Subject: Palletizing robot for line builders, 300 a year

Hello,

We supply handling units to firms that build packing lines. They want a compact four-axis palletizing robot on its own stand, to fit at the end of their machines behind an interlocked fence. We need 300 a year.

It has to carry 10 kg, gripper included, at a reach of 1.4 m from its base axis. Cartons must stay level throughout. At 1.1 m from the base axis the tool flange must work from 200 to 1,100 mm above the floor, and the base must turn through at least 280 degrees. Our usual job is eight cartons a minute with a quarter turn between conveyor and pallet. It should return to a taught point within 0.5 mm.

The foot has to stay within 800 mm square and fit the four M8 studs, on a 560 mm square, that our customers set in concrete with our template. Their hoists lift 250 kg, stand included. The tool face is ISO 9409-1-63-4-M6. Grippers need a 6 mm air hose and an eight-core signal cable near the wrist. The control cabinet is ours: four 220 V servo drives, none above 1.5 kW.

The halls are dusty from cardboard. After a weekend without power the robot must start without being re-referenced. In a power cut the arm must hold its load. If the control fails, base, shoulder and elbow must each be caught by something solid, both ways.

We aim at 9,000 euros per robot without the cabinet. We know you as a small machine works that buys its drives, so please keep tooling under 60,000 euros and the build within reach of two fitters.

Regards,
Purchasing, handling units

The designer's answer:

**Keeping a carton level without a motor for it**

The hard cases are 10 kg at full reach, a hard stop with a carton hanging low, and a control fault at full speed. Everything outboard of the shoulder also costs torque there, so I settle the wrist first.

The wrist could be levelled by a driven pitch axis. With about 3 kg of motor and reducer, 1.11 m from the shoulder, that adds 3 x 9.81 x 1.11 = 33 N m at the shoulder and another drive to the price. Two parallelograms level it with two rods and a bell crank instead. They also carry the moment of the flange's 120 mm offset back to the turntable, so the shoulder feels the load only at the wrist pivot. The four driven axes are base, shoulder, elbow and flange.

The links are 550 and 600 mm, from a shoulder 150 mm ahead of the base axis. A parallelogram loses its lever as it folds, so the controller keeps the forearm between 35° above and 70° below level. It also keeps the angle between the arms between 35° and 150°.

Height decides the stand. The shoulder is 698 mm above the floor and the tool face 149 mm below the wrist pivot. At 1.1 m out, the flange then works from 66 to 1,290 mm. Bolted straight to the floor, the robot would lose 292 mm and top out at 998, under the 1,100 asked. A 500 mm stand would bottom out at 274, above the 200 asked.

**Torque at each axis**

I estimate the moving arm at 45 kg, centred 0.53 m from the shoulder at full reach.

- Shoulder: load 10 x 9.81 x 1.11 = 109 N m, arm 45 x 9.81 x 0.53 = 234 N m, together 343. A 1.5 kW motor of 4.8 N m through 121:1 gives, after losses of about a fifth, 460 N m rated and 1,150 peak.
- Elbow: load 59 N m, wrist about 35, forearm about 19, together 113. A 750 W motor with a 167 N m reducer carries it.
- Base: about 46 kg m² at full reach, and roughly 24 more from the motor's rotor and the gears, seen through their ratios. At 450 N m rated it gains 6.4 rad/s², so it reaches 145°/s in 0.4 s.
- Flange: a 10 kg carton of 400 x 300 mm has 0.21 kg m². Reaching 360°/s in 0.1 s takes 13 N m for the carton and about 15 for rotor and wave generator, against 30 rated and 70 peak.

The elbow's motor and reducer weigh 7.7 kg and sit on the elbow axis. On the turntable they would save 7.7 x 9.81 x 0.53 = 40 N m, but they'd need a third rod linkage. The shoulder has that torque to spare, so they stay at the elbow.

Base, shoulder and elbow get cycloidal reducers. A planetary unit with 4 arcminutes of play moves the flange 1.6 mm at 1.4 m, three times the repeatability asked. The flange gets a strain-wave unit of 50:1, which weighs 1.5 kg.

The base reducer is hollow, so the harness rises through the axis. A solid reducer with its motor in line would force the cables round the outside, where 280° of turn drags them. The motor therefore stands to one side and drives through gears of 23 and 86 teeth, which with 32.54:1 make 121.7:1.

**Castings, rods and the tooling budget**

At 300 a year with 60,000 euros for tooling, I choose sand castings. By my estimate a permanent die for the lower arm alone would take much of that money. There are seven: the base in grey iron, turntable and bell crank in ductile iron, and lower arm, forearm, wrist and upper rod in A356. Sand asks for draft, blended corners and 3 mm of stock on machined faces. It gives cored, hollow arms that carry the harness inside. Iron arms would be nearly three times as heavy, against a 250 kg hoist.

At mid-length the lower arm is a box of about 96 x 116 mm with 8 mm walls. The shoulder's peak of 1,150 N m puts roughly 12 MPa in it, so casting and stiffness set the wall there. The weaker section at the cable hole must still be worked out.

In service the upper rod works hardest in a stop at 2 g, with the carton's centre 0.3 m below the pivot. With the wrist's share that is about 78 N m. On a 118 mm lever folded to 22°, it makes 1.8 kN. The lower rod sees about 2.9 kN when the forearm runs into a crank buffer, plus the drive's push, still to be added. It is laser-cut S355, 16 x 28 mm, bowed 50 mm away from the arm so that the shoulder meets its stops before the rod meets the upright. The bow costs bending: 2,900 x 50 / 2,091 + 2,900 / 448 = 76 MPa, which S355 carries. Each rod eye holds a 6202 bearing between a shoulder and a circlip. The bearing's static rating is 3.75 kN.

The stand is two 12 mm plates on a length of 280 mm square tube, cut and welded without tooling.

**When the control fails**

Every motor has a brake. The shoulder's holds 8 x 121 = 968 N m against 343, and the elbow's 387 against 113.

A dog on the turntable meets a buffered post on the base at ±168°. A stalled drive pushes with 6.6 kN, which the 20 mm post carries at about 250 MPa, under S355's yield of 335. A runaway at full reach brings 0.5 x 70 x 2.53² = 224 J. I let the post bend from about 15 kN and make it replaceable, because a rigid one would pass the blow to the iron base. With the drive still pushing, 15 - 6.6 = 8.4 kN is left to stop it, over 27 mm. Post and buffer aren't shown to give that much.

Two lugs on the lower arm meet pads 41° back and 86° forward. A buffered pin stops the elbow closing at 33°. Two soft buffers on the bell crank catch the forearm at 36° above and 71° below level.

**Harness and sealing**

Eleven lines loop inside the base and rise through a tube that keeps the grease out. A clamp above the tube ends the base's twist there. The arm's seven lines hang in a loop beside the turntable. One of them earths the lower arm; the other six run inside it and wrap behind the elbow, and the wrist motor's two arch over that motor. Air and signals end at two M12 outlets on the forearm. Reducers and motors have lip seals and O-rings against grease and dust. A lithium cell behind the connector panel feeds the four absolute encoders at 0.4 mA.

**Building it with two fitters**

The turntable takes the base drive, then the base, and that column is bolted to the stand. Stop post, clamp and dog follow, then base motor, shoulder drive, lower rod and lower arm. The forearm is built on the bench with its crank, elbow drive and wrist bearings, and joined at the elbow. The wrist comes next, then the upper rod, harness and panel. Two pieces are ground to measure for each forearm: the shim behind the crank's bearings and the spacer between the wrist's. That costs bench time, but it lets the castings keep ordinary tolerances. The stop post slides out rearward on the standing robot, and the wrist motor lifts out upward.

**Check against the brief**

- 10 kg payload: met on torque, 343 of 460 N m at the shoulder and 113 of 167 at the elbow.
- Reach 1.4 m: missed by 17 mm. With the elbow at 150° the flange axis is 1,383 mm out. About 158° would give it, once I have proved the rods and arms clear there.
- Level cartons: met by the linkage.
- Flange height at 1.1 m: met by the links, 66 to 1,290 mm. Reaching 200 takes 72° of forward lean, so the harness loop must be rehung for it.
- Base turn: met by the drive, 330°, once that loop clears.
- Eight a minute: to be tested. Two quarter turns take about 2.0 of the 7.5 s.
- 0.5 mm repeatability: to be tested.
- Foot and studs: met, 700 mm square with holes on 560.
- 250 kg: to be tested. I carry 240 kg, from a tally piece by piece, which leaves 10 for harness, grease and heavy castings. The first one gets weighed.
- Tool face: met. Threads, pin hole and recess fit, and the flange is turned to the standard's 80 mm. At 88 mm it would cover the reducer's drum, but miss the standard by 8.
- Gripper services and drives: met, with a 6 mm hose, eight cores and no motor above 1.5 kW.
- Restart after a weekend: met. 60 hours take 24 mAh from the cell, and even a half-AA lithium cell holds about 1,200.
- Dust: to be tested.
- Holding in a power cut: met.
- Solid stops: there on all three axes, both ways, but not shown to hold. The base needs a buffer with more stroke. The elbow's peak alone puts 412 / 0.112 = 3.7 kN on a crank buffer made for 3, so that must grow too. The blows on the shoulder's lugs and the elbow's pin must be worked out, and the lower rod's bearings checked with the drive's push added. An opening elbow lifts the forearm, and the crank's upper buffer catches it at 36° above level however far the arm leans. With the arm 86° forward, and so 4° above level, the arms then stand at 180 - 4 + 36 = 212°; whether rods and arms clear there must be proved, and whether the harness behind the elbow survives that must still be tried.
- Price and tooling: not costed. Rod levelling, sand castings and the cut-and-welded stand serve them. Quotes must settle both before release.
- Two fitters: not shown. The hours per robot must be counted against 300 a year.

Other weak spots come from my own choices, and the first stays open. In about the last 15° of forward lean the hanging sleeve may brush the lower arm's foot. It holds 220 V motor cables and the arm's earth lead, which could chafe through, so the loop must be rehung until it clears the foot through the whole swing, and the stop post and the panel's plugs through the whole turn of the base; that may take a longer harness. The harness has no joints along its way, so a damaged cable has to be drawn out through the arm. After a base runaway, post and buffer need renewing.

The model that follows doesn't have the rehung loop, the larger base and crank buffers or the wider elbow angle yet. All must be in it before its release; the elbow angle waits for the proof at 158°.

design.py (build123d, millimetres) builds the pieces and their assembly, and ends with product, the parts list, where each made piece names the folder of its shop programs. Its other words: bodies: what moves as one, the first standing still; joins: how the copies of a body hold; joints: a tree, each at 0 in the pose drawn; loops: pins that close a linkage; couples: gears, screws, belts and cables; cables: drawn only; order: each copy with the way it comes from, and how far; show: about six seconds of the product at work; stands: false if it is held, hung or bolted down; mounted: what a wall, door or bench holds; in_place: wound, tied or threaded where it sits; yearly: how many are made in a year; spec: the ratings, loads, sizes and flows of such a product; drives: what moves each axis; tools: tool points with their payload; unit: two parts of one bought reducer or screw. Part 1 of 5:

FILE: design.py
"""Four-axis palletizing robot, 10 kg at 1.4 m, on a welded pedestal. Two parallelograms keep the wrist level. It works behind an interlocked fence."""

import math
from collections import namedtuple
from functools import cache

from build123d import *


Ring = namedtuple("Ring", "thread count circle first")  # screws on a bolt circle
Servo = namedtuple("Servo", "frame flange body length cap spigot spigot_h cord bolts shaft shoulder reach key end_thread power_at power_boss encoder_at plugs")
Reducer = namedtuple("Reducer", "flange flange_t drum drum_end pilot pilot_l carrier face case_bolts output_bolts dowel face_ring")
Bearing = namedtuple("Bearing", "bore outside width")
Plug = namedtuple("Plug", "name d thread length rating grams")
Grommet = namedtuple("Grommet", "hole length bore")
Eye = namedtuple("Eye", "width shoulder")  # of a rod
Stop = namedtuple("Stop", "meets lever angle sense horn")  # between forearm and bell crank

# Standard threads and screws
PITCH = {3: 0.5, 4: 0.7, 5: 0.8, 6: 1, 8: 1.25, 10: 1.5, 12: 1.75, 16: 2}
TAP_DRILL = {3: 2.5, 4: 3.3, 5: 4.2, 6: 5, 8: 6.8, 10: 8.5, 12: 10.2}
CLEARANCE = {3: 3.4, 4: 4.5, 5: 5.5, 6: 6.6, 8: 9, 10: 11, 12: 13.5, 16: 18}
HEAD = {3: 5.5, 4: 7, 5: 8.5, 6: 10, 8: 13, 10: 16, 12: 18, 16: 24}
COUNTERBORE = {5: 9.5, 6: 11, 10: 18, 12: 20, 16: 26}
NUT = {4: (7, 3.2), 5: (8, 4.7), 8: (13, 6.8), 12: (18, 10.8), 16: (24, 14.8)}  # across flats, height
DRILL_POINT, JIG_POINT, JIG_SPARE, SUNK_HEAD = 140, 118, 0.5, 2.24
LEAD_IN = 0.5  # chamfer at the mouth of a seat
TOOLING_HOLE = 6.8  # for the screws that hold a casting on the mill
STOCK = 3  # on the machined faces of castings
DRAFT, BLEND = 1.5, 6

# Skeleton. Lateral sizes are measured from the base axis toward the lower arm; angles of links rise from straight ahead.
SHOULDER_AHEAD, SHOULDER_UP = 150, 291  # from the base axis and the top of the base
LOWER_ARM, FOREARM = 550, 600
WRIST_AHEAD, WRIST_DROP, WRIST_SIDE = 120, 101, 74
ANCHOR_ARM, ANCHOR_ANGLE = 280, 155  # short side of the lower parallelogram
LEVER_ARM, LEVER_ANGLE = 118, 57  # short side of the upper parallelogram
YAW, ARM_ANGLE, FOREARM_ANGLE = -3.5, 121, 16

# Pedestal
PLATE_T = 12
FLOOR_SIDE, FLOOR_CORNER, ANCHOR_SPAN, ANCHOR_THREAD, ANCHOR_L = 700, 40, 560, 8, 30
COLUMN_SIDE, COLUMN_WALL, COLUMN_CORNER, COLUMN_H = 280, 8, 12, 268
TOP_SIDE, TOP_CORNER, TOP_HOLE = 430, 50, 120
PEDESTAL_H = COLUMN_H + 2 * PLATE_T

# Base
FOOT_SIDE, FOOT_T, FOOT_CORNER, FOOT_RELIEF_W, FOOT_RELIEF_H = 400, 18, 45, 174, 3
FOOT_RELIEF_L, FOOT_RELIEF_CORNER = 25, 10  # the reliefs end short of the hollow, so that a land closes it
FOOT_BOLT, FOOT_BOLT_SPAN, FOOT_BOLT_SINK = 16, (280, 350), 8
FOOT_DOWEL, FOOT_DOWEL_SPAN = 8, (348, 300)
BASE_H, CONE_FOOT_R, CONE_TOP_R, CONE_WALL = 115, 161, 139, 8
BASE_CEILING, BASE_CEILING_D, CARRIER_SINK = 91, 156, 4
BOX_W, BOX_H, BOX_FACE = 232, 110, 204  # connector box at the rear
WINDOW_W, WINDOW_H, WINDOW_UP = 196, 58, 62
BOX_DEEP, SILL_T = 112, 20  # behind the window's sill the box is cored down to the foot
BUFFER_R, BUFFER_D, BUFFER_H, BUFFER_SEAT, BUFFER_BOSS = 172, 44, 42, 112, (176, 48)  # base axis stop
BUFFER_CORE_D, BUFFER_ROOT, BUFFER_FOOT, BUFFER_SPAN, BUFFER_THREAD = 20, 2, (130, 45, 16), 90, 12
BUFFER_SLOT_W, BUFFER_SLOT_DEEP = BUFFER_FOOT[0] + 0.2, 6  # the slot's walls take the blow
DRAIN_R, DRAIN_ANGLE, DRAIN_UP, DRAIN_D, DRAIN_THREAD, DRAIN_THREAD_L, DRAIN_RIB_W = 45, 20, 101, 8, 12, 16, 26  # lets the old grease out under the base reducer
TUBE_BORE, TUBE_D, TUBE_SEAT, TUBE_COLLAR, TUBE_COLLAR_T, TUBE_L, TUBE_PRESS = 38, 45, 46, 50, 4, 164, 0.08
TUBE_GROMMET = Grommet(TUBE_BORE, 10, 34)

# Harness. Its lines go in rows: power and encoder cable of each of the four motors, the gripper's hose and cable, and the lower arm's earth lead
POWER_D, SIGNAL_D, HOSE_D, EARTH_D, WIRE_D, RETURN_D = (9, 9, 7, 7), 6, 6, 4, 3, 2
LINES = [(d, SIGNAL_D) for d in POWER_D] + [(HOSE_D, SIGNAL_D), (EARTH_D,)]
TUBE_LAY, CORE_LAY, SLEEVE_LAY, PAIR_LAY = 12, 4, 7.4, 3.4  # how far a line lies off the middle: outside and inside in the tube, in the arm's sleeve, in a sleeve of two
TUBE_PLACES = [((TUBE_LAY, 309), (TUBE_LAY, 166)), ((TUBE_LAY, 253), (TUBE_LAY, 206)), ((TUBE_LAY, 0), (TUBE_LAY, 42)), ((TUBE_LAY, 124), (CORE_LAY, 160)),
               ((TUBE_LAY, 82), (CORE_LAY, 281)), ((CORE_LAY, 45),)]  # radius and angle of each line
SLEEVE_PLACES = {2: ((SLEEVE_LAY, 0), (SLEEVE_LAY, 60)), 3: ((SLEEVE_LAY, 180), (SLEEVE_LAY, 240)), 4: ((SLEEVE_LAY, 120), (SLEEVE_LAY, 300)), 5: ((0, 0),)}

# Connector panel and battery board
PANEL_W, PANEL_H, PANEL_T, PANEL_SCREW_SPAN, PANEL_THREAD = 228, 90, 2.5, (214, 56), 5
PANEL_MIDDLE_SCREW = 37
GASKET_T, PANEL_WASHER = 1.5, (5.3, 10, 1)  # the panel is drawn down on washers, which leave the foam squeezed by a third
POWER_X, POWER_CUT, POWER_SCREW_SPAN = 55, (52, 35), (70, 32)  # heavy-duty bulkhead housing, size 6B
SIGNAL_AT, SIGNAL_CUT, SIGNAL_SCREW_SPAN = (-6, -9), 28, (30, 30)  # round flange socket, size 28
AIR_AT, BULKHEAD_THREAD, BULKHEAD_PITCH, BULKHEAD_HOLE, BULKHEAD_FLATS, BULKHEAD_L = (-6, 19), 12, 1, 12.5, 14, 12  # air for the gripper
SOCKET_THREAD, SOCKET_BACK, EARTH_THREAD, EARTH_AT, EARTH_WASHER = 4, 14, 5, (-62, 0), (5.3, 10, 0.6)
POWER_SPAN, SIGNAL_SPAN = (24, 14), (11, 11)  # of the four cables behind each socket
GRIP_SPACER_L, GRIP_PLATE_ENDS, GRIP_PLATE_H, GRIP_PLATE_T, GRIP_SLOT_W = 40, (-26, 96), 54, 2, 10
POWER_GRIP, SIGNAL_GRIP, HOSE_GRIP, GROMMET_LIP, GROMMET_PRESS = Grommet(44, 11, 0), Grommet(26, 11, 0), Grommet(9, 6, HOSE_D), (3, 2), 0.4
BOARD_X, BOARD_W, BOARD_H, BOARD_T, BOARD_HOLE, BOARD_HOLE_SPAN, STANDOFF_H, STANDOFF_D = -62, 68, 50, 1.6, 3.2, (60, 42), 12, 4.2
BOARD_PLUG_AT, BOARD_PIN_PITCH, HOLDER_PEG_D, HOLDER_PEGS = (10, -18), 2.5, 2.64, [(-23.25, 13), (23.25, 1)]

# Servo motors, each with brake and absolute encoder; an O-ring of that cord lies round the spigot
# Power and encoder plugs differ in thread and insert, so that no lead fits the wrong socket
LARGE_PLUGS = Plug("Large power plug", 27, 23, 50, "6 poles, 630 V 28 A", 110), Plug("Large encoder plug", 23, 17, 50, "8 poles, screened, 60 V 3.6 A", 70)
SMALL_PLUGS = Plug("Small power plug", 19, 15, 44, "6 poles, 630 V 14 A", 40), Plug("Small encoder plug", 16, 12, 44, "8 poles, screened, 30 V 2 A", 30)
LARGE_MOTOR = Servo(130, 14, 172, 208, 84, 110, 5, 2, Ring(8, 4, 145, 45), 22, 8, 57, 6, 6, 97, 18, 186, LARGE_PLUGS)  # 1.5 kW
ELBOW_MOTOR = Servo(80, 9, 106, 135, 64, 70, 3, 1.5, Ring(5, 4, 90, 45), 19, 4, 35, 6, 5, 63, 22, 123, SMALL_PLUGS)  # 750 W
WRIST_MOTOR = Servo(60, 8, 100, 124, 56, 50, 3, 1.5, Ring(4, 4, 70, 45), 14, 4, 30, 5, 5, 56, 3, 111, SMALL_PLUGS)  # 400 W
KEY_PROUD, KEYWAY_DEEP = 2.5, 2.8

# Reducers: z = 0 is the face of the case's flange that seats, and the output looks to +z. Pilots and bolt circles are typical of each class, not those of one maker
BASE_REDUCER = Reducer(222, 20, 184, 34, 182, 30, 160, 42, Ring(8, 8, 204, 0), Ring(10, 9, 125, 0), 8, 104)
SHOULDER_REDUCER = Reducer(230, 20, 200, 69, 190, 14, 170, 74, Ring(8, 16, 215, 0), Ring(12, 9, 130, 0), 8, 34)
ELBOW_REDUCER = Reducer(145, 11, 118, 16, 124, 47, 100, 21, Ring(6, 12, 134, 15), Ring(10, 6, 72, 30), 6, 34)
WRIST_REDUCER = Reducer(104, 15, 86, 31, 67, 5, 70, 35, Ring(4, 12, 94, 15), Ring(5, 8, 52, 22.5), 5, 24)
OUTPUT_SINK, DOWEL_IN = 3, 8  # depth of an output's pilot, and of a dowel in each piece
SHOULDER_WASHER, ELBOW_WASHER = (13, 30, 6), (10.5, 22, 4)  # hardened; they keep the output screws' heads from sinking into the aluminium
INDEX_PLATE, INDEX_TICK, INDEX_FLAT_L = (14, 6, 0.5), (0.4, 0.2), 44
CORD, WRIST_CASE_RING, GROOVE_DEEP, GROOVE_WIDE = 2, 78, 0.8, 1.4  # O-rings; a groove is measured in cords, and squeezes 20%

# Base gear stage
MODULE, PINION_TEETH, GEAR_TEETH, BACKLASH, PINION_ANGLE = 2, 23, 86, 0.1, 153
GEAR_CENTRES = MODULE * (PINION_TEETH + GEAR_TEETH) / 2
GEAR_UP, GEAR_W, GEAR_HUB_D, GEAR_HUB_H, GEAR_BOLTS = 91, 16, 60, 3, Ring(5, 6, 74, 0)
PINION_W, PINION_L, PINION_HUB_D, END_WASHER = 20, 76, 36, (28, 3)
GEAR_BEARING, TUBE_SEAL = Bearing(55, 72, 9), Bearing(TUBE_D, 58, 7)
GEAR_SPRING = (64, 71)  # wave spring on the outer ring, which slides in its seat

# Turntable: z = 0 is the top of the base
NECK_R, NECK_GAP, SKIRT_R, SKIRT_UP, DRUM_R, DECK_UP = 123, 2, 158, 62, 140, 130
CASE_SEAT_UP, CASE_ROOM_D, CASE_PILOT_TOP = 38, 226, 72
GEAR_BEARING_UP, SEAL_UP, DECK_HOLE, DECK_BOSS_D = GEAR_UP + GEAR_W + GEAR_HUB_H, 121, 50, 92
MOTOR_PAD_UP, MOTOR_PAD_SIDE, PILOT_DEEP = 173, 134, 6
UPRIGHT_R, UPRIGHT_LEFT, UPRIGHT_RIGHT, UPRIGHT_FLARE, UPRIGHT_FACE = 125, -31, 64, -98, 67
SHOULDER_MOTOR_FACE, SHOULDER_MOTOR_SEAT_D, MOTOR_POCKET_D, SHOULDER_WALL = 2, 180, 210, 24
SHOULDER_CASE_SEAT, SHOULDER_CASE_ROOM_D = 47, 232
LUG_UP, LUG_R, LUG_T, LUG_EYE = 434, 20, 26, 20
POST_LEFT, POST_T, ANCHOR_RIGHT = 63, 15, 131
POST_GRIP, POST_GRIP_AT = Grommet(36, POST_T, 0), (72, 172)  # grips each of the arm's lines where it passes the post; the post's hole passes the small plugs
CLAMP_UP, CLAMP_T, CLAMP_W, CLAMP_SPAN, CLAMP_THREAD, SADDLE_EAR, CAP_DEEP, CAP_THREAD_L = 147, 15, 55, 46, 4, 20, 27, 12  # harness clamp above the tube
CLAMP_GRIP, GRIP_SQUEEZE = Grommet(37, CLAMP_T, 0), 1  # the turntable's two grips are so much larger than their holes, which squeezes their rubber by 8%
SADDLE_FOOT, SADDLE_BACK, SADDLE_SPAN, SADDLE_THREAD = (35, 18), 39, 18, 6
DOG_W, DOG_H, DOG_T, DOG_NOSE_W, DOG_NOSE_L, DOG_FACE, DOG_UP, DOG_SPAN, DOG_THREAD, DOG_THREAD_L = 114, 26, 12, 28, 52, 124, 44, 56, 10, 16
BUMPER_ANGLE, BUMPER_R, BUMPER_SIZE = -79, 128, (50, 45, 34)  # about the shoulder's axis; radial, across and lateral
BUMPER_STEP, BUMPER_HOLES, BUMPER_THREAD, BUMPER_THREAD_L = (14, 9.5), (-2, 16), 10, 14  # the step clears the heads of the reducer's screws
BUMPER_SLOT_DEEP, BUMPER_SLOT_WALL = 5, 10  # the slot's walls take the blow
PAD_SIZE, PAD_R, PAD_PLATE_T, PAD_SPAN, PAD_THREAD = (40, 24, 14), 124, 3, 20, 4
LEG_ROOM = (-56, 44)  # lateral
NECK_INDEX_R, BASE_INDEX_R, BASE_INDEX_D, BASE_INDEX_UP, BASE_INDEX_ANGLE = 122, 131, 16, 112, 180
GREASE_THREAD = 8
SKIRT_HOLES = 150, (10, 76, 104, 192)  # radius and angles of the tooling holes

# Lower arm: x along it, z lateral. Rows: x, inner face, outer face, half depth, width of the outer bevel, lean of the outer face toward the front
ARM_ROWS = [(0, 126, 190, 101, 7, 10), (55, 126, 224, 97, 12, 13), (110, 130, 244, 86, 18, 8), (165, 141, 251, 73, 26, 3), (280, 153, 249, 58, 27, 2),
            (400, 152, 237, 52, 24, 2), (465, 147, 223, 54, 19, 2), (520, 138, 200, 57, 12, 2), (LOWER_ARM, 136, 185, 58, 8, 2)]
ARM_FOOT_TIP, ARM_HEAD_TIP = 145, 154
ARM_ROOM_ROWS = [(40, 142, 196, 62, 8, 12), (110, 143, 233, 73, 16, 8), (165, 151, 243, 65, 23, 3), (280, 161, 241, 50, 23, 2), (400, 160, 229, 44, 20, 2),
                 (465, 156, 214, 44, 15, 2), (525, 151, 184, 32, 6, 2)]
ARM_FOOT_FACE, ARM_FOOT_R, ARM_FOOT_FLOOR, ARM_FOOT_RECESS_D = 118, 105, 138, 168
ARM_HEAD_FACE, ARM_HEAD_R, ARM_HEAD_BACK, ARM_HEAD_FLOOR, ARM_HEAD_RECESS_D = 128, 84, 150, 147, 96
ARM_STOPS = (131, 4)  # the arm's angles at which its two lugs meet the bumper's pads, a degree past each end of its range
STOP_LUG_R, STOP_LUG_BACK, STOP_LUG_W, STOP_LUG_END, STOP_LUG_CORNER = (106, 142), (80, 126), 40, 78, 6  # from and to, along the bumper, of a lug's face and of its back
TONGUE_X, TONGUE_Y, TONGUE_Z = (418, 500), (-14, 56), (131, 156)  # meets the forearm's buffer with 33 degrees between the arms
FOOT_INDEX_R, HEAD_INDEX_R, HUB_INDEX_R, ELBOW_INDEX_ANGLE = 104, 83, 86, -70  # the elbow's, on top of the hub
ARM_PADS, ARM_PAD_D, ARM_PAD_FACE, ARM_PAD_THREAD = (132, 385), 36, 254, 8
ARM_DISH_D, ARM_DISH_DEEP = 16, 5  # under the grease plug in the middle of each flange
ARM_TIE_HOLES = [(190, -30), (190, 30), (330, -22), (330, 22)]  # for cable ties and the fixture
ARM_CABLE_HOLE_AT, ARM_CABLE_HOLE_D = (450, 184), 40
ARM_CLIP_AT, ARM_EARTH_AT, ARM_SPOT_D, ARM_SPOT_THREAD_L = (24, 4), (-8, 31), 31, 10  # bare seats in the foot's recess, for the harness' clip and the earth lead
CLIP_W, CLIP_WALL, CLIP_TAB_T, CLIP_REACH, CLIP_SPACER = 15, 2.5, 2, 21, (5.3, 15, 30)  # rubber-lined clip DIN 3016
LUG_RING, LUG_BARREL_D, LUG_BARREL = (5.3, 10, 0.8), 5.6, (6, 14)  # crimped ring terminal

# Forearm: x along it, z lateral. Rows: x, left face, right face, half height
FOREARM_ROWS = [(10, 31, 99, 83), (60, 31, 99, 76), (130, 31, 99, 60), (230, 33, 99, 47), (400, 39, 100, 36), (530, 44, 101, 28), (FOREARM, 46, 102, 24)]
FOREARM_WALL, FOREARM_PARTING, FOREARM_ROOM = 6, 68, (98, 545)
FOREARM_WINDOWS = [(190, 74, 48), (315, 90, 40), (460, 80, 32)]  # x, length, height
FOREARM_TIE_HOLES = [(112, -40), (112, 40), (248, 0), (390, 0), (520, 0)]  # for cable ties and the fixture
HUB_R, HUB_LEFT, HUB_RIGHT, HUB_WALL = 88, 28, 110, (44, 59)
HUB_HOLE_D = 40
NOSE_R, NOSE_LEFT, NOSE_RIGHT = 29, 28, 120
NOSE_BORE, NOSE_RELIEF = 28, (36, 3)  # the bore keeps the spacer in line for the shaft; the relief clears a bearing's cage
STOP_PIN_X, STOP_PIN_D, STOP_PIN_PRESS, STOP_PIN_COLLAR, STOP_PIN_CENTRE, STOP_PIN_ENDS = 132, 20, 0.05, 25, 4, (29, 148)
STOP_BOSS_R, STOP_BOSS_RIGHT, ELBOW_BUFFER_D, ELBOW_BUFFER_L = 17, 102, 32, 18
OUTLETS, OUTLET_FACE, OUTLET_PAD_R, OUTLET_SEAT_D = [(390, -17), (390, 17)], 36, 12, 20  # air and signals for the gripper

# Bell crank and its bearings on the elbow motor's mount
CRANK_BEARING, CRANK_RIB_D = Bearing(120, 136, 8), 131
CRANK_R, CRANK_LEFT, CRANK_RIGHT, CRANK_WEB = 75, 9, 27, (11, 23)
CRANK_HOLES = [(76, -46), (-48, -86), (-30, -240), (84, 22)]  # tooling holes
MOUNT_LIP_D, MOUNT_LIP_T, MOUNT_BORE, MOUNT_FLOOR_T, MOUNT_BOLTS, MOUNT_THREAD_L = 125, 3, 107, 8, Ring(5, 4, 95, 0), 10
ELBOW_MOTOR_FACE = HUB_WALL[0] - MOUNT_FLOOR_T
CRANK_PRELOAD, SHIM_BORE, SHIM_BLANK_T = 0.02, 120.2, 1.5

# The forearm's upper and lower stop: two buffers on a dog of the crank, which two horns on the forearm meet a degree past each end of its range
# Each: the forearm's angle at the first touch, the length and angle of the radius to the buffer's middle, the way it looks, and the horn's corners along and behind its face, counter-clockwise
CRANK_STOPS = Stop(36, 124, 90, 1, [(-32, 0), (20, 0), (20, 8), (-6, 58)]), Stop(-71, 112, 123, -1, [(-46, 31), (19, 7), (19, 0), (-32, 0)])
CRANK_BUFFER_D, CRANK_BUFFER_L, CRANK_BUFFER_SIDE, CRANK_BUFFER_THREAD, CRANK_BUFFER_STUD, CRANK_DOG_W = 40, 40, 52, 8, 10, 44

# Rods and their pins
ROD_EYE_R, ROD_SHOULDER_D, LOWER_ROD_W, UPPER_ROD_SHANK = 23, 31, 28, (20, 26)
LOWER_EYE, UPPER_EYE = Eye(16, 1.5), Eye(18, 2)
CIRCLIP_T, CIRCLIP_BACK, CIRCLIP_LUG, CIRCLIP_HOLE, CIRCLIP_GROOVE_D, CIRCLIP_GROOVE_W = 1.5, 3.4, 5.4, 2.5, 37, 1.6  # DIN 472 for a 35 bore
LOWER_ROD_BOW = 50  # away from the arm, so that the shoulder's stops meet well before the rod meets the upright or the forearm's rear horn
LOWER_ROD_HOLES = (45, 110, LOWER_ARM - 110, LOWER_ARM - 45)  # tooling holes
UPPER_RACE_RIGHT, LOWER_RACE_RIGHT = -2, 57  # the face of each rod's bearings that lies on the eye's shoulder
UPPER_ROD_HOLES = [(x, 0) for x in (70, FOREARM / 2 - 40, FOREARM - 70)]  # tooling holes
PIN_BEARING, PIN_BOSS_R, PIN_GRIP, PIN_NOSE_D, PIN_CAP_D, PIN_NOSE_H = Bearing(15, 35, 11), 23, 21, 22, 32, 5
LOWER_RACE_LEFT, ANCHOR_LEFT, UPPER_BOSS_LEFT = LOWER_RACE_RIGHT - PIN_BEARING.width, LOWER_RACE_RIGHT + PIN_NOSE_H, UPPER_RACE_RIGHT + PIN_NOSE_H
PIN_HEAD_D, PIN_HEAD_T, PIN_THREAD, PIN_END, PIN_RELIEF, PIN_KEY, PIN_WASHER = 24, 3, 12, 32, (9.4, 3), (5, 6), (13, 24, 2.5)

# Fits
SLIP, PILOT_PLAY = 0.02, 0.1  # come off a shaft that is pushed in by hand or a motor's spigot, and off a spigot that centres no gear
CASE_PLAY = {BASE_REDUCER: 0.06, SHOULDER_REDUCER: 0.06, ELBOW_REDUCER: SLIP, WRIST_REDUCER: SLIP}  # of each case's h7 pilot in its H7 bore
MOUNT_SPIGOT_D = CRANK_BEARING.bore - 0.01  # h6: it centres the elbow's input gear
HOUSING_PRESS, CUP_PRESS, JOURNAL_PRESS = 0.02, 0.04, 0.01  # of bearing rings: N7 seats, R7 under a taper cup, k5 journals
CRANK_SEAT, PIN_SEAT = (bearing.outside - HOUSING_PRESS for bearing in (CRANK_BEARING, PIN_BEARING))
GEAR_SEAT = GEAR_BEARING.outside + SLIP  # G7: the ring goes in unseen, and mustn't be pushed through its balls

# Wrist: z = 0 is the underside of the motor plate, y points back to the pivot
CUP_R, CUP_BAND_UP, CUP_WALL_R, CUP_BORE_R, CUP_FLOOR_UP = 60, 55, 58.5, 50, 42
CUP_RIM = [(-47, 215), (-46, 168, 120), (-14, 98, 150), (12, 62, 25), (65, 56)]  # its edge from the lever down to the right
CHEEK_INNER, CHEEK_OUTER, CHEEK_FACE, CHEEK_R = 48, 57.5, 60, 26
RIGHT_CHEEK_T = 10.5  # it lies at the bottom of the mould and feeds its own boss
LEVER_LEFT, LEVER_RIGHT = UPPER_BOSS_LEFT - WRIST_SIDE, -40
LEVER_HOLES = [(28, 150), (84, 140), (48, 106)]  # for cable ties and the fixture
PLATE_D, PLATE_H, PLATE_SPIGOT_D, SPIGOT_H, PLATE_BOLTS, PLATE_BOLT_SINK = 122, 24, 88, 3, Ring(5, 6, 106, 0), 10
PLATE_BORE, MOTOR_RING_D, MOTOR_RING_T = 59, 80, 4  # the wave generator passes this bore on its motor
PIVOT_BEARING, PIVOT_SEAL, PIVOT_COLLAR_D, PIVOT_SINK = Bearing(20, 42, 15), Bearing(26, 42, 7), 26, 8
PIVOT_SEAT, SPACER_BORE, SPACER_D = PIVOT_BEARING.outside - CUP_PRESS, 20.5, 27
PIVOT_FLANGE_D, PIVOT_FLANGE_T, PIVOT_BOLTS, PIVOT_THREAD, PIVOT_PILOT, BUSH_WEB = 48, 3, Ring(4, 4, 38, 45), 8, 4, 4
FLANGE_D, FLANGE_T, FLANGE_TOP, FLANGE_INDEX_R = 80, 16, WRIST_REDUCER.face - OUTPUT_SINK, 39.3
TOOL_BOLTS, TOOL_RECESS, TOOL_DOWEL = Ring(6, 4, 63, 45), (40, 6), 6  # ISO 9409-1-63-4-M6

ON_PLANE = (Align.CENTER, Align.CENTER, Align.MIN)
UNDER_PLANE = (Align.CENTER, Align.CENTER, Align.MAX)
ORIGIN = [(0, 0)]


def polar(radius, angle):
    return radius * math.cos(math.radians(angle)), radius * math.sin(math.radians(angle))


def onward(point, length, angle):
    """The (y, z) that lies a link's length from a point, at an angle that rises from straight ahead."""
    ahead, up = polar(length, angle)
    return point[0] - ahead, point[1] + up


def spots(ring):
    return [polar(ring.circle / 2, ring.first + 360 * k / ring.count) for k in range(ring.count)]


def corners(span, x=0, y=0):
    return [(x + a * span[0] / 2, y + b * span[1] / 2) for a, b in ((-1, -1), (1, -1), (1, 1), (-1, 1))]


def dowel_spot(reducer):
    return [(-reducer.output_bolts.circle / 2, 0)]


def top(z, x=0, y=0):
    """A face that looks along +z. Its kin look along -z, +x and -x; every face's own z points out of the metal."""
    return Plane((x, y, z), (1, 0, 0), (0, 0, 1))


def bottom(z, x=0, y=0):
    return Plane((x, y, z), (1, 0, 0), (0, 0, -1))


def right(x, y=0, z=0):
    return Plane((x, y, z), (0, 1, 0), (1, 0, 0))


def left(x, y=0, z=0):
    return Plane((x, y, z), (0, -1, 0), (-1, 0, 0))


def radial(radius, angle, z, x=0):
    """A face on a round that stands along z; its own y is that z."""
    return Plane(Vector(*polar(radius, angle), z) + Vector(x, 0), polar(1, angle + 90), polar(1, angle))


SHOULDER = (-SHOULDER_AHEAD, SHOULDER_UP)
ELBOW = onward(SHOULDER, LOWER_ARM, ARM_ANGLE)
PIVOT = onward(ELBOW, FOREARM, FOREARM_ANGLE)
ANCHOR = onward(SHOULDER, ANCHOR_ARM, ANCHOR_ANGLE)
PINION_AT = polar(GEAR_CENTRES, PINION_ANGLE)
CRANK_TAIL = polar(ANCHOR_ARM, LEVER_ANGLE - ANCHOR_ANGLE)
WRIST_PIVOT = (WRIST_AHEAD, WRIST_DROP)
WRIST_LEVER = onward(WRIST_PIVOT, LEVER_ARM, LEVER_ANGLE)
PANEL_FACE = Plane((0, BOX_FACE, WINDOW_UP), (-1, 0, 0), (0, 1, 0))
DOG_SEAT = Plane((0, -DOG_FACE, DOG_UP), (1, 0, 0), (0, -1, 0))
BUMPER_SEAT = Plane((UPRIGHT_FACE, *onward(SHOULDER, BUMPER_R, BUMPER_ANGLE)), (0, *onward((0, 0), 1, BUMPER_ANGLE)), (1, 0, 0))
DRAIN_AT = polar(DRAIN_R, DRAIN_ANGLE)
DRAIN_MOUTH_R = round(CONE_TOP_R + (CONE_FOOT_R - CONE_TOP_R) * (BASE_H - DRAIN_UP) / (BASE_H - FOOT_T))
DRAIN_MOUTH, DRAIN_L = radial(DRAIN_MOUTH_R, DRAIN_ANGLE, DRAIN_UP), DRAIN_MOUTH_R - DRAIN_R + DRAIN_D / 2
ARM_CABLE_HOLE = Plane((ARM_CABLE_HOLE_AT[0], -30, ARM_CABLE_HOLE_AT[1]), (1, 0, 0), (0, -1, 0))
DOG_SPOTS = [(-DOG_SPAN / 2, 0), (DOG_SPAN / 2, 0)]
BUMPER_SPOTS = [(out, 0) for out in BUMPER_HOLES]
PAD_SPOTS = [(-PAD_SPAN / 2, 0), (PAD_SPAN / 2, 0)]
PANEL_SPOTS = corners(PANEL_SCREW_SPAN) + [(0, -PANEL_MIDDLE_SCREW), (0, PANEL_MIDDLE_SCREW)]
POST_HOLE = right(POST_LEFT + POST_T, *POST_GRIP_AT)
BUFFER_FACE, BUFFER_SPOTS, BUFFER_ROOF = top(BUFFER_SEAT, 0, BUFFER_R), [(-BUFFER_SPAN / 2, 0), (BUFFER_SPAN / 2, 0)], BUFFER_SEAT - WINDOW_UP - WINDOW_H / 2
SADDLE_SPOTS = [(-SADDLE_SPAN / 2, SADDLE_BACK), (SADDLE_SPAN / 2, SADDLE_BACK)]
CLAMP_SPLIT, CLAMP_SPOTS = Plane((0, 0, CLAMP_T / 2), (-1, 0, 0), (0, 1, 0)), [(-CLAMP_SPAN / 2, 0), (CLAMP_SPAN / 2, 0)]

# Seats of the index plates, each in its own piece's frame
INDEX_HALF = INDEX_PLATE[1] / 2 + 0.5
BASE_INDEX = Plane((*polar(BASE_INDEX_R, BASE_INDEX_ANGLE + YAW), BASE_INDEX_UP), polar(1, BASE_INDEX_ANGLE + YAW + 90), (0, 0, 1))
NECK_INDEX = radial(NECK_INDEX_R, BASE_INDEX_ANGLE, NECK_GAP + INDEX_HALF)
FOOT_INDEX = radial(FOOT_INDEX_R, ARM_ANGLE, ARM_FOOT_FACE + INDEX_HALF)
HEAD_INDEX = radial(HEAD_INDEX_R, ARM_ANGLE - FOREARM_ANGLE + ELBOW_INDEX_ANGLE, ARM_HEAD_FACE + INDEX_HALF, LOWER_ARM)
HUB_INDEX = radial(HUB_INDEX_R, ELBOW_INDEX_ANGLE, HUB_RIGHT - INDEX_HALF)
FLANGE_INDEX = radial(FLANGE_INDEX_R, -90, FLANGE_T - INDEX_HALF)
DRUM_INDEX = {unit: radial(unit.drum / 2 - 0.6, angle, unit.drum_end - INDEX_HALF) for unit, angle in ((SHOULDER_REDUCER, 0), (WRIST_REDUCER, 90))}


# ---------------------------------------------------------------- sketches and features

def outline(points):
    """A closed sketch through (u, v) corners; a third number rounds that corner."""
    with BuildSketch() as sketch:
        with BuildLine():
            Polyline([p[:2] for p in points], close=True)
        make_face()
        for u, v, radius in (p for p in points if len(p) == 3):
            fillet(sketch.vertices().sort_by_distance((u, v, 0))[0], radius)
    face = sketch.face()
    return face if face.normal_at().Z > 0 else -face


def belt(circles):
    """The outline that a belt would take round circles (u, v, radius), which stand counter-clockwise."""
    pairs = list(zip(circles, circles[1:] + circles[:1]))
    normals = [math.atan2(b[1] - a[1], b[0] - a[0]) - math.acos((a[2] - b[2]) / math.dist(a[:2], b[:2])) for a, b in pairs]
    on = lambda circle, angle: (circle[0] + circle[2] * math.cos(angle), circle[1] + circle[2] * math.sin(angle))
    with BuildSketch() as sketch:
        with BuildLine():
            for (a, b), angle, after in zip(pairs, normals, normals[1:] + normals[:1]):
                Line(on(a, angle), on(b, angle))
                ThreePointArc(on(b, angle), on(b, angle + (after - angle) % math.tau / 2), on(b, after))
        make_face()
    return sketch.face()


def turned(points, mode=Mode.ADD, on=Plane.XY):
    """Revolves (radius, z) corners about the z of a plane."""
    revolve(on * (Plane.XZ * outline(points)), Axis(on.origin, on.z_dir), mode=mode)


def drafted(face, forward, back=0, mode=Mode.ADD, draft=DRAFT):
    """Extrudes a face from the parting, with draft, one way or both."""
    for side, length in ((face, forward), (-face, back)):
        if length:
            extrude(side, length, taper=draft, mode=mode)


def cut(face, places, profile):
    """Takes a turned shape, as (radius, depth) corners, out of the metal at each place on a face."""
    tool = Solid.revolve(Plane.XZ * outline([(r, -depth) for r, depth in profile]), 360, Axis.Z)
    add([face.location * Pos(*place) * tool for place in places], mode=Mode.SUBTRACT)


def drilled(face, places, d, depth, above=0):
    cut(face, places, [(0, -above), (d / 2, -above), (d / 2, depth), (0, depth)])


def seat(face, d, depth, places=ORIGIN):
    """A bore with a lead-in."""
    cut(face, places, [(0, 0), (d / 2 + LEAD_IN, 0), (d / 2, LEAD_IN), (d / 2, depth), (0, depth)])


def cord_recess(motor):
    """Diameter and depth of the step for the O-ring round a motor's spigot."""
    return motor.spigot + 2 * GROOVE_WIDE * motor.cord, GROOVE_DEEP * motor.cord


def motor_seat(face, motor, depth=PILOT_DEEP):
    d, deep = cord_recess(motor)
    drilled(face, ORIGIN, d, deep)
    seat(face.offset(-deep), motor.spigot, depth - deep)


def faced(face, d, places=ORIGIN, stock=2 * STOCK):
    drilled(face, places, d, 0, above=stock)


def countersunk(face, places, thread, depth):
    """Through holes for ISO 10642 screws."""
    head, hole = SUNK_HEAD * thread / 2, CLEARANCE[thread] / 2
    cut(face, places, [(0, 0), (head, 0), (hole, head - hole), (hole, depth), (0, depth)])


def point_of(d, angle=DRILL_POINT):
    return d / 2 / math.tan(math.radians(angle / 2))


def thread_depth(thread):
    return 2 * thread + 2


def tapped(face, places, thread, depth=None, angle=DRILL_POINT):
    """Blind tapped holes, drilled three pitches deeper than the thread."""
    depth, core = depth or thread_depth(thread), TAP_DRILL[thread]
    floor = depth + 3 * PITCH[thread]
    cut(face, places, [(0, 0), (thread / 2, 0), (thread / 2, depth), (core / 2, depth), (core / 2, floor), (0, floor + point_of(core, angle))])


def reamed(face, places, d, depth=DOWEL_IN, spare=1, angle=DRILL_POINT):
    """Blind dowel holes; the pin stops where the reamer did."""
    core = d - 0.3
    cut(face, places, [(0, 0), (d / 2, 0), (d / 2, depth), (core / 2, depth), (core / 2, depth + spare), (0, depth + spare + point_of(core, angle))])


def pin_boss(near, far, width):
    """Holds a rod's pin. The near face is the rod's side, with a nose that the bearing's inner ring is clamped on; the pin's head sinks into the far face."""
    nose, rim = PIN_NOSE_D / 2, PIN_BOSS_R + 4
    faced(near.offset(PIN_NOSE_H), 2 * rim)
    cut(near, ORIGIN, [(nose, -PIN_NOSE_H), (rim, -PIN_NOSE_H), (rim, 0), (nose, 0)])
    faced(far, 2 * PIN_BOSS_R + 2, stock=STOCK)
    if width > PIN_GRIP:
        seat(far, PIN_CAP_D, width - PIN_GRIP)
    seat(far.offset(PIN_GRIP - width), PIN_BEARING.bore, PIN_GRIP + PIN_NOSE_H)


def circlip_floor(face, eye):
    """The flank of the circlip's groove that is level with the bearing."""
    return face.offset(eye.shoulder + PIN_BEARING.width - eye.width)


def rod_eyes(face, length, eye):
    """A bearing lies in each eye between a shoulder and a circlip, so that the rod can't walk off it either way."""
    eyes = [(0, 0), (length, 0)]
    drilled(face, eyes, ROD_SHOULDER_D, eye.width)
    seat(face, PIN_SEAT, eye.width - eye.shoulder, eyes)
    faced(circlip_floor(face, eye), CIRCLIP_GROOVE_D, eyes, CIRCLIP_GROOVE_W)


def stop_face(stop, link_angle, end):
    """The seat (end = -1) or the tip (end = 1) of a buffer of the crank, in the frame of a link that stands at that angle. x points away from the elbow, z the way the buffer looks."""
    out, along = (Vector(polar(1, link_angle - stop.angle + turn)) for turn in (0, 90 * stop.sense))
    return Plane(out * stop.lever + along * end * CRANK_BUFFER_L / 2 + Vector(0, 0, CRANK_BUFFER_SIDE), out, along)


def beside(face, out, along):
    """(x, y) of a point in the plan of such a face."""
    return tuple(face.from_local_coords((out, 0, along)))[:2]


def index_flat(face):
    """The flat on a rim that an index plate is stuck to."""
    with Locations(face):
        Box(INDEX_FLAT_L, 2 * INDEX_HALF, 4, align=ON_PLANE, mode=Mode.SUBTRACT)


def section(x, points):
    """A link's outline across x through (y, z, blend) corners."""
    at = [Vector(x, y, z) for y, z, _ in points]
    ends = []
    for k, (corner, (_, _, blend)) in enumerate(zip(at, points)):
        ways = [at[k - 1] - corner, at[(k + 1) % len(at)] - corner]
        ends.append([corner + way.normalized() * min(blend, 0.42 * way.length) for way in ways])
    edges = []
    for k, (corner, (start, end)) in enumerate(zip(at, ends)):
        if points[k][2]:
            edges.append(Edge.make_bezier(start, corner, end))
        edges.append(Edge.make_line(end, ends[(k + 1) % len(at)][0]))
    return Wire(edges)


def even(rows, count):
    """Rows at even steps, on curves that pass through the given ones and never overshoot them."""
    steps = [math.hypot(b[0] - a[0], max(abs(v - u) for u, v in zip(a[1:], b[1:]))) for a, b in zip(rows, rows[1:])]
    rates = [[(v - u) / h for u, v in zip(a, b)] for a, b, h in zip(rows, rows[1:], steps)]
    slopes = [rates[0], *([2 * p * q / (p + q) if p * q > 0 else 0 for p, q in zip(a, b)] for a, b in zip(rates, rates[1:])), rates[-1]]
    out = []
    for i in range(count):
        s, k = i * sum(steps) / (count - 1), 0
        while k < len(steps) - 1 and s > steps[k]:
            s, k = s - steps[k], k + 1
        t, h = s / steps[k], steps[k]
        out.append([(1 + 2 * t) * (1 - t) ** 2 * a + t * (1 - t) ** 2 * h * p + t * t * (3 - 2 * t) * b + t * t * (t - 1) * h * q
                    for a, b, p, q in zip(rows[k], rows[k + 1], slopes[k], slopes[k + 1])])
    return out


def gear_outline(teeth):
    """Involute teeth at 20 degrees, one of them on +x."""
    pitch_r = MODULE * teeth / 2
    base_r, tip_r, root_r = pitch_r * math.cos(math.radians(20)), pitch_r + MODULE, pitch_r - 1.25 * MODULE
    involute = lambda r: math.tan(math.acos(base_r / r)) - math.acos(base_r / r)
    half = lambda r: math.degrees((math.pi * MODULE / 2 - BACKLASH) / (2 * pitch_r) + involute(pitch_r) - involute(max(r, base_r)))
    start = max(base_r, root_r)
    radii = [start + (tip_r - start) * k / 4 for k in range(5)]
    edges = []
    for middle in (360 * k / teeth for k in range(teeth)):
        for side in (-1, 1):
            edges.append(Edge.make_spline([Vector(polar(r, middle + side * half(r))) for r in radii]))
            if root_r < start:
                edges.append(Edge.make_line(polar(root_r, middle + side * half(start)), polar(start, middle + side * half(start))))
        edges.append(Edge.make_three_point_arc(*(polar(tip_r, middle + side * half(tip_r)) for side in (-1, 0, 1))))
        edges.append(Edge.make_three_point_arc(*(polar(root_r, middle + a) for a in (half(start), 180 / teeth, 360 / teeth - half(start)))))
    return Face(Wire(edges))


# ---------------------------------------------------------------- pedestal

def make_floor_plate():
    with BuildPart() as plate:
        with BuildSketch():
            RectangleRounded(FLOOR_SIDE, FLOOR_SIDE, FLOOR_CORNER)
        extrude(amount=PLATE_T)
        drilled(top(PLATE_T), corners((ANCHOR_SPAN, ANCHOR_SPAN)), CLEARANCE[ANCHOR_THREAD], PLATE_T)
    return plate.part


def make_column():
    with BuildPart() as column:
        with BuildSketch():
            RectangleRounded(COLUMN_SIDE, COLUMN_SIDE, COLUMN_CORNER)
            RectangleRounded(COLUMN_SIDE - 2 * COLUMN_WALL, COLUMN_SIDE - 2 * COLUMN_WALL, COLUMN_CORNER - COLUMN_WALL, mode=Mode.SUBTRACT)
        extrude(amount=COLUMN_H)
    return column.part


def make_top_plate():
    with BuildPart() as plate:
        with BuildSketch():
            RectangleRounded(TOP_SIDE, TOP_SIDE, TOP_CORNER)
            Circle(TOP_HOLE / 2, mode=Mode.SUBTRACT)  # vents the column while it is welded
        extrude(amount=PLATE_T)
        drilled(top(PLATE_T), corners(FOOT_BOLT_SPAN), CLEARANCE[FOOT_BOLT], PLATE_T)
    return plate.part


# ---------------------------------------------------------------- base

@cache
def base_body():
    """The base as cast, before its core is taken out. It parts under the foot."""
    with BuildPart() as body:
        with BuildSketch(top(-STOCK)):
            RectangleRounded(FOOT_SIDE, FOOT_SIDE, FOOT_CORNER)
        extrude(amount=FOOT_T + STOCK, taper=DRAFT)
        fillet(body.edges().group_by(Axis.Z)[-1], 5)
        turned([(0, 0), (CONE_FOOT_R + 20, 0), (CONE_FOOT_R + 20, FOOT_T), (CONE_FOOT_R, FOOT_T, 12), (CONE_TOP_R, BASE_H - 2, 7),
                (NECK_R + 5, BASE_H - 2, 2), (NECK_R + 3, BASE_H + STOCK), (0, BASE_H + STOCK)])
        with BuildPart():
            with BuildSketch(top(-STOCK, 0, BOX_FACE + 5)):
                RectangleRounded(BOX_W + 6, 170, 6, align=(Align.CENTER, Align.MAX))
            box = extrude(amount=BOX_H + STOCK, taper=DRAFT)
            fillet(box.edges().group_by(Axis.Z)[-1], 3)
        fillet(body.edges(Select.NEW), BLEND)
        with BuildPart():
            with BuildSketch(top(BOX_H - 1, 0, BUFFER_R)):
                RectangleRounded(*BUFFER_BOSS, 8)
            boss = extrude(amount=BUFFER_SEAT + BUFFER_SLOT_DEEP - BOX_H + 1, taper=2 * DRAFT)
            fillet(boss.edges().group_by(Axis.Z)[-1], 3)
        fillet(body.edges(Select.NEW), BLEND / 2)
    return body.part

@cache
def base_room():
    ceiling = BASE_CEILING - STOCK
    with BuildPart() as room:
        turned([(0, -STOCK), (CONE_FOOT_R - CONE_WALL, -STOCK), (CONE_FOOT_R - CONE_WALL - 1, FOOT_T), (CONE_TOP_R - CONE_WALL + 2, BASE_H - 14, 8),
                (BASE_CEILING_D / 2 + 6, BASE_H - 14, 5), (BASE_CEILING_D / 2 - 2, ceiling), (0, ceiling)])
        with BuildSketch(PANEL_FACE.offset(10)):
            RectangleRounded(WINDOW_W, WINDOW_H, 8)
        extrude(amount=-BOX_DEEP - 10)
        with BuildPart() as well:
            with Locations((0, BOX_FACE - SILL_T, FOOT_T)):
                Box(WINDOW_W, BOX_DEEP - SILL_T, WINDOW_UP - FOOT_T, align=(Align.CENTER, Align.MAX, Align.MIN))
            fillet(well.edges().filter_by_position(Axis.Z, 0, WINDOW_UP - 1), BLEND)
        rib = [(-DRAIN_RIB_W / 2 - 4, 14), (-DRAIN_RIB_W / 2, 0, 4), (DRAIN_RIB_W / 2, 0, 4), (DRAIN_RIB_W / 2 + 4, 14)]
        extrude(radial(BASE_CEILING_D / 2 - 6, DRAIN_ANGLE, ceiling + 2) * outline(rib), CONE_TOP_R, mode=Mode.SUBTRACT)
    return room.part


def make_base():
    unit = BASE_REDUCER
    with BuildPart() as base:
        add(base_body())
        add(base_room(), mode=Mode.SUBTRACT)
        faced(bottom(0), 2 * FOOT_SIDE)
        with BuildSketch(), GridLocations(1, FOOT_SIDE, 1, 2):
            RectangleRounded(FOOT_RELIEF_W, 2 * FOOT_RELIEF_L, FOOT_RELIEF_CORNER)
        extrude(amount=FOOT_RELIEF_H, mode=Mode.SUBTRACT)
        faced(bottom(BASE_CEILING), BASE_CEILING_D)
        faced(top(BASE_H), 2 * CONE_TOP_R)
        faced(PANEL_FACE, FOOT_SIDE)
        floor = top(BASE_H - CARRIER_SINK)
        seat(top(BASE_H), unit.carrier, CARRIER_SINK)
        seat(bottom(BASE_CEILING), TUBE_SEAT, BASE_H - BASE_CEILING)
        drilled(floor, spots(unit.output_bolts), CLEARANCE[unit.output_bolts.thread], BASE_H - BASE_CEILING)
        reamed(floor, dowel_spot(unit), unit.dowel)
        drilled(top(FOOT_T), corners(FOOT_BOLT_SPAN), CLEARANCE[FOOT_BOLT], FOOT_T)
        drilled(top(FOOT_T), corners(FOOT_BOLT_SPAN), COUNTERBORE[FOOT_BOLT], FOOT_BOLT_SINK)
        drilled(top(FOOT_T), corners(FOOT_DOWEL_SPAN), FOOT_DOWEL, FOOT_T)
        with Locations(BUFFER_FACE):
            Box(BUFFER_SLOT_W, BUFFER_BOSS[1] + 4, 2 * BUFFER_SLOT_DEEP, align=ON_PLANE, mode=Mode.SUBTRACT)
        drilled(BUFFER_FACE, BUFFER_SPOTS, BUFFER_THREAD, BUFFER_ROOF)
        faced(BASE_INDEX, BASE_INDEX_D)
        thread, core = DRAIN_THREAD / 2, TAP_DRILL[DRAIN_THREAD] / 2
        cut(DRAIN_MOUTH, ORIGIN, [(0, -3), (thread, -3), (thread, DRAIN_THREAD_L), (core, DRAIN_THREAD_L), (core, DRAIN_L), (0, DRAIN_L + point_of(2 * core, JIG_POINT))])
        drilled(floor, [DRAIN_AT], DRAIN_D, BASE_H - CARRIER_SINK - DRAIN_UP)
        tapped(PANEL_FACE, PANEL_SPOTS, PANEL_THREAD)
    return base.part


def make_stop_post():
    """Holds the stalled drive, 6.6 kN, without set. In a runaway at full speed and reach it bends, from 15 kN on, and so takes up the swing that its buffer can't.
    Its long foot spreads that blow over the base, whose iron carries no press fit. With two screws out, it slides off rearward from under the turntable's skirt and is renewed."""
    core, foot = BUFFER_CORE_D / 2, BUFFER_FOOT[2]
    with BuildPart() as post:
        Box(*BUFFER_FOOT, align=ON_PLANE)
        Cylinder(core, foot + BUFFER_H, align=ON_PLANE)
        fillet(post.edges().filter_by(GeomType.CIRCLE).sort_by(Axis.Z)[0], BUFFER_ROOT)
        chamfer(post.edges().sort_by(Axis.Z)[-1], 2 * LEAD_IN)
        drilled(top(foot), BUFFER_SPOTS, CLEARANCE[BUFFER_THREAD], foot)
    return post.part


def tube_profile():
    hold, grip = BASE_H - CARRIER_SINK - BASE_CEILING, (TUBE_SEAT + TUBE_PRESS) / 2
    inner, outer, collar = TUBE_BORE / 2, TUBE_D / 2, TUBE_COLLAR / 2
    return [(inner + 1, TUBE_L), (outer - 0.8, TUBE_L), (outer, TUBE_L - 2), (outer, hold), (grip, hold - 2), (grip, 0), (collar, 0), (collar, -TUBE_COLLAR_T),
            (inner + 1, -TUBE_COLLAR_T), (inner, 1 - TUBE_COLLAR_T), (inner, TUBE_L - 1)]


def make_cable_tube():
    """Keeps the harness out of the grease; the deck's lip seal runs on it."""
    with BuildPart() as tube:
        turned(tube_profile())
    return tube.part


def panel_holes():
    """Round holes of the panel: places and diameter."""
    return [(PANEL_SPOTS, CLEARANCE[PANEL_THREAD]), ([SIGNAL_AT], SIGNAL_CUT), ([AIR_AT], BULKHEAD_HOLE), (corners(BOARD_HOLE_SPAN, BOARD_X), STANDOFF_D), ([EARTH_AT], CLEARANCE[EARTH_THREAD]),
            (corners(POWER_SCREW_SPAN, POWER_X) + corners(SIGNAL_SCREW_SPAN, *SIGNAL_AT), CLEARANCE[SOCKET_THREAD])]


def make_connector_panel():
    with BuildPart() as panel:
        with BuildSketch():
            RectangleRounded(PANEL_W, PANEL_H, 6)
            with Locations((POWER_X, 0)):
                RectangleRounded(*POWER_CUT, 2, mode=Mode.SUBTRACT)
        extrude(amount=PANEL_T)
        for places, d in panel_holes():
            drilled(top(PANEL_T), places, d, PANEL_T)
    return panel.part


def make_panel_gasket():
    with BuildPart() as gasket:
        with BuildSketch():
            RectangleRounded(PANEL_W, PANEL_H, 6)
            RectangleRounded(WINDOW_W, WINDOW_H, 8, mode=Mode.SUBTRACT)
        extrude(amount=GASKET_T)
        drilled(top(GASKET_T), PANEL_SPOTS, PANEL_WASHER[1], GASKET_T)
    return gasket.part


def make_grip_plate():
    """Stands on spacers behind the panel, and keeps the harness' pull and twist from the contacts. The cables go into it sideways, through slots."""
    with BuildPart() as plate:
        with BuildSketch():
            with Locations((sum(GRIP_PLATE_ENDS) / 2, 0)):
                RectangleRounded(GRIP_PLATE_ENDS[1] - GRIP_PLATE_ENDS[0], GRIP_PLATE_H, 6)
            for place, grip in (((POWER_X, 0), POWER_GRIP), (SIGNAL_AT, SIGNAL_GRIP)):
                with Locations(place):
                    Circle(grip.hole / 2, mode=Mode.SUBTRACT)
                    Rectangle(GRIP_SLOT_W, GRIP_PLATE_H, align=(Align.CENTER, Align.MAX), mode=Mode.SUBTRACT)
        extrude(amount=GRIP_PLATE_T)
        for places, d in (([AIR_AT], HOSE_GRIP.hole), (corners(POWER_SCREW_SPAN, POWER_X), CLEARANCE[SOCKET_THREAD])):
            drilled(top(GRIP_PLATE_T), places, d, GRIP_PLATE_T)
    return plate.part


def make_battery_board():
    """Keeps the four absolute encoders counting while the cabinet is off."""
    with BuildPart() as board:
        Box(BOARD_W, BOARD_H, BOARD_T, align=ON_PLANE)
        drilled(top(BOARD_T), corners(BOARD_HOLE_SPAN), BOARD_HOLE, BOARD_T)
        drilled(top(BOARD_T), HOLDER_PEGS, HOLDER_PEG_D, BOARD_T)
    return board.part


# ---------------------------------------------------------------- turntable

@cache
def turntable_body():
    """The turntable as cast, before its core is taken out. It parts at x = 0."""
    pad_x, pad_y = PINION_AT
    with BuildPart() as body:
        turned([(0, NECK_GAP - STOCK - 4), (NECK_R, NECK_GAP - STOCK), (NECK_R, SKIRT_UP - 4, 5), (SKIRT_R, SKIRT_UP, 2), (SKIRT_R, SKIRT_UP + 7, 4),
                (DRUM_R, SKIRT_UP + 22, 22), (DRUM_R, DECK_UP, 8), (0, DECK_UP + 5)])
        with BuildPart() as upright:
            drafted(right(0) * belt([(*SHOULDER, UPRIGHT_R), (-SHOULDER_AHEAD, 205, 85), (-80, 125, 40)]), UPRIGHT_RIGHT, 5 - UPRIGHT_FLARE, draft=1.2)
            flare = [(UPRIGHT_LEFT, 450), (UPRIGHT_LEFT, 268, 170), (UPRIGHT_FLARE + 14, 146, 150), (UPRIGHT_FLARE, 50), (-150, 50), (-150, 450)]
            extrude(Plane.XZ * outline(flare), 300, both=True, mode=Mode.SUBTRACT)
            sides = [face for face in upright.faces() if abs(face.normal_at().X) > 0.5]
            rim = [edge for face in sides for edge in face.edges()]
            fillet([edge for edge in rim if sum(edge.is_same(other) for other in rim) == 1], 5)
        fillet(body.edges(Select.NEW), BLEND)
        turned([(0, 0), (UPRIGHT_R - 3, 0), (UPRIGHT_R - 4, UPRIGHT_FACE + STOCK - 50), (0, UPRIGHT_FACE + STOCK - 50)], on=right(50, *SHOULDER))
        pad = corners((BUMPER_SIZE[0] - 2, BUMPER_SIZE[1] + 2 * BUMPER_SLOT_WALL))
        drafted(BUMPER_SEAT.offset(50 - UPRIGHT_FACE) * outline([(*p, 8) for p in pad]), UPRIGHT_FACE + BUMPER_SLOT_DEEP - 50)
        drafted(right(0) * belt([(-SHOULDER_AHEAD, LUG_UP, LUG_R), (-SHOULDER_AHEAD, LUG_UP - 50, LUG_R + 12)]), LUG_T)
        fillet(body.edges(Select.NEW), BLEND / 2)
        drafted(right(0) * outline([(*p, 3) for p in corners((24, DOG_H + 1), 8 - DOG_FACE, DOG_UP)]), DOG_W / 2, DOG_W / 2)
        with BuildPart():  # gear case under the base motor
            half = MOTOR_PAD_SIDE / 2
            drafted(left(pad_x + half, pad_y) * outline([(*p, 6) for p in corners((MOTOR_PAD_SIDE + 7, 110), 0, MOTOR_PAD_UP - 49)]), MOTOR_PAD_SIDE)
            underside = [(pad_x - half - 5, MOTOR_PAD_UP - 14), (pad_x - 41, DECK_UP - 6, 20), (pad_x - 41, 60), (pad_x - half - 5, 60)]
            extrude(Plane.XZ * outline(underside), 150, both=True, mode=Mode.SUBTRACT)
        drafted(right(POST_LEFT) * belt([(*ANCHOR, PIN_BOSS_R - 3), (66, DECK_UP - 4, 42)]), POST_T)  # rod anchor
        fillet(body.edges(Select.NEW), BLEND)
        drafted(top(DECK_UP, 0, SADDLE_BACK) * outline([(*p, 6) for p in corners(SADDLE_FOOT)]), CLAMP_UP + STOCK - DECK_UP)  # pad for the harness clamp
        fillet(body.edges(Select.NEW), BLEND / 2)
        boss = ANCHOR_RIGHT - ANCHOR_LEFT + PIN_NOSE_H + 2 * STOCK
        turned([(0, 0), (PIN_BOSS_R + 2, 0), (PIN_BOSS_R, boss), (0, boss)], on=right(ANCHOR_LEFT - PIN_NOSE_H - STOCK, *ANCHOR))
        pocket = MOTOR_POCKET_D / 2
        turned([(0, 1), (pocket, 1, 6), (pocket + 4, 110), (0, 110)], Mode.SUBTRACT, left(0, *SHOULDER))
        hole, pilot, flange = (d / 2 - STOCK for d in (LARGE_MOTOR.spigot, SHOULDER_REDUCER.pilot, SHOULDER_CASE_ROOM_D))
        turned([(0, -2), (hole, -2), (hole - 1, 0), (hole, SHOULDER_WALL), (pilot - 1, SHOULDER_WALL, 5), (pilot, SHOULDER_CASE_SEAT + STOCK),
                (flange - 1, SHOULDER_CASE_SEAT + STOCK, 3), (flange, 75), (0, 75)], Mode.SUBTRACT, right(0, *SHOULDER))
    return body.part


@cache
def turntable_room():
    """Reducer seat, gear room and the hollow in the upright's leg."""
    case, pilot, hole, boss = CASE_ROOM_D / 2 - STOCK, BASE_REDUCER.pilot / 2 - STOCK, DECK_HOLE / 2 - STOCK, DECK_BOSS_D / 2
    ceiling, motor = DECK_UP - 8, LARGE_MOTOR.spigot / 2 - STOCK
    with BuildPart() as room:
        turned([(0, -10), (case, -10), (case, CASE_SEAT_UP - STOCK, 3), (pilot, CASE_SEAT_UP - STOCK), (pilot, CASE_PILOT_TOP - 6), (DRUM_R - 8, 80, 10),
                (DRUM_R - 8, ceiling, 6), (boss + 3, ceiling, 3), (boss, GEAR_BEARING_UP - STOCK), (hole, GEAR_BEARING_UP - STOCK), (hole, DECK_UP + 12), (0, DECK_UP + 12)])
        turned([(0, 74), (14, 74), (30, 85, 5), (31, DECK_UP - 12), (motor + 4, DECK_UP + 18), (motor, DECK_UP + 26), (motor, MOTOR_PAD_UP + 12), (0, MOTOR_PAD_UP + 12)], on=top(0, *PINION_AT))
        with BuildPart() as case_room:
            extrude(top(96, PINION_AT[0] + 13, PINION_AT[1]) * outline([(*p, 12) for p in corners((88, MOTOR_PAD_SIDE - 14))]), 54)
            fillet(case_room.faces().filter_by(Plane.XY).edges(), BLEND / 2)
        leg = [(-58, 102, 6), (-104, 102, 20), (-186, 140, 20), (-204, 166, 5), (-110, 168, 20), (-58, 200, 5)]
        with BuildPart() as leg_room:
            extrude(right(LEG_ROOM[0]) * outline(leg), LEG_ROOM[1] - LEG_ROOM[0])
            fillet(leg_room.faces().filter_by(Plane.YZ).edges(), BLEND / 2)
    return room.part


def grease_ports():
    """Fill and vent plugs of the base and shoulder gear rooms: the face of each, and the wall behind it."""
    port = lambda centre, radius, way: Plane(Vector(centre) + Vector(way) * radius, z_dir=way)
    drum = [(port((0, 0, up), DRUM_R, (*polar(1, angle), 0)), 15) for up, angle in ((108, 15), (100, 70))]
    head = [(port((SHOULDER_WALL + 4, *SHOULDER), UPRIGHT_R - 0.5, (0, *polar(1, angle))), 36) for angle in (56, 11)]
    return drum + head


def skirt_holes():
    return [polar(SKIRT_HOLES[0], angle) for angle in SKIRT_HOLES[1]]
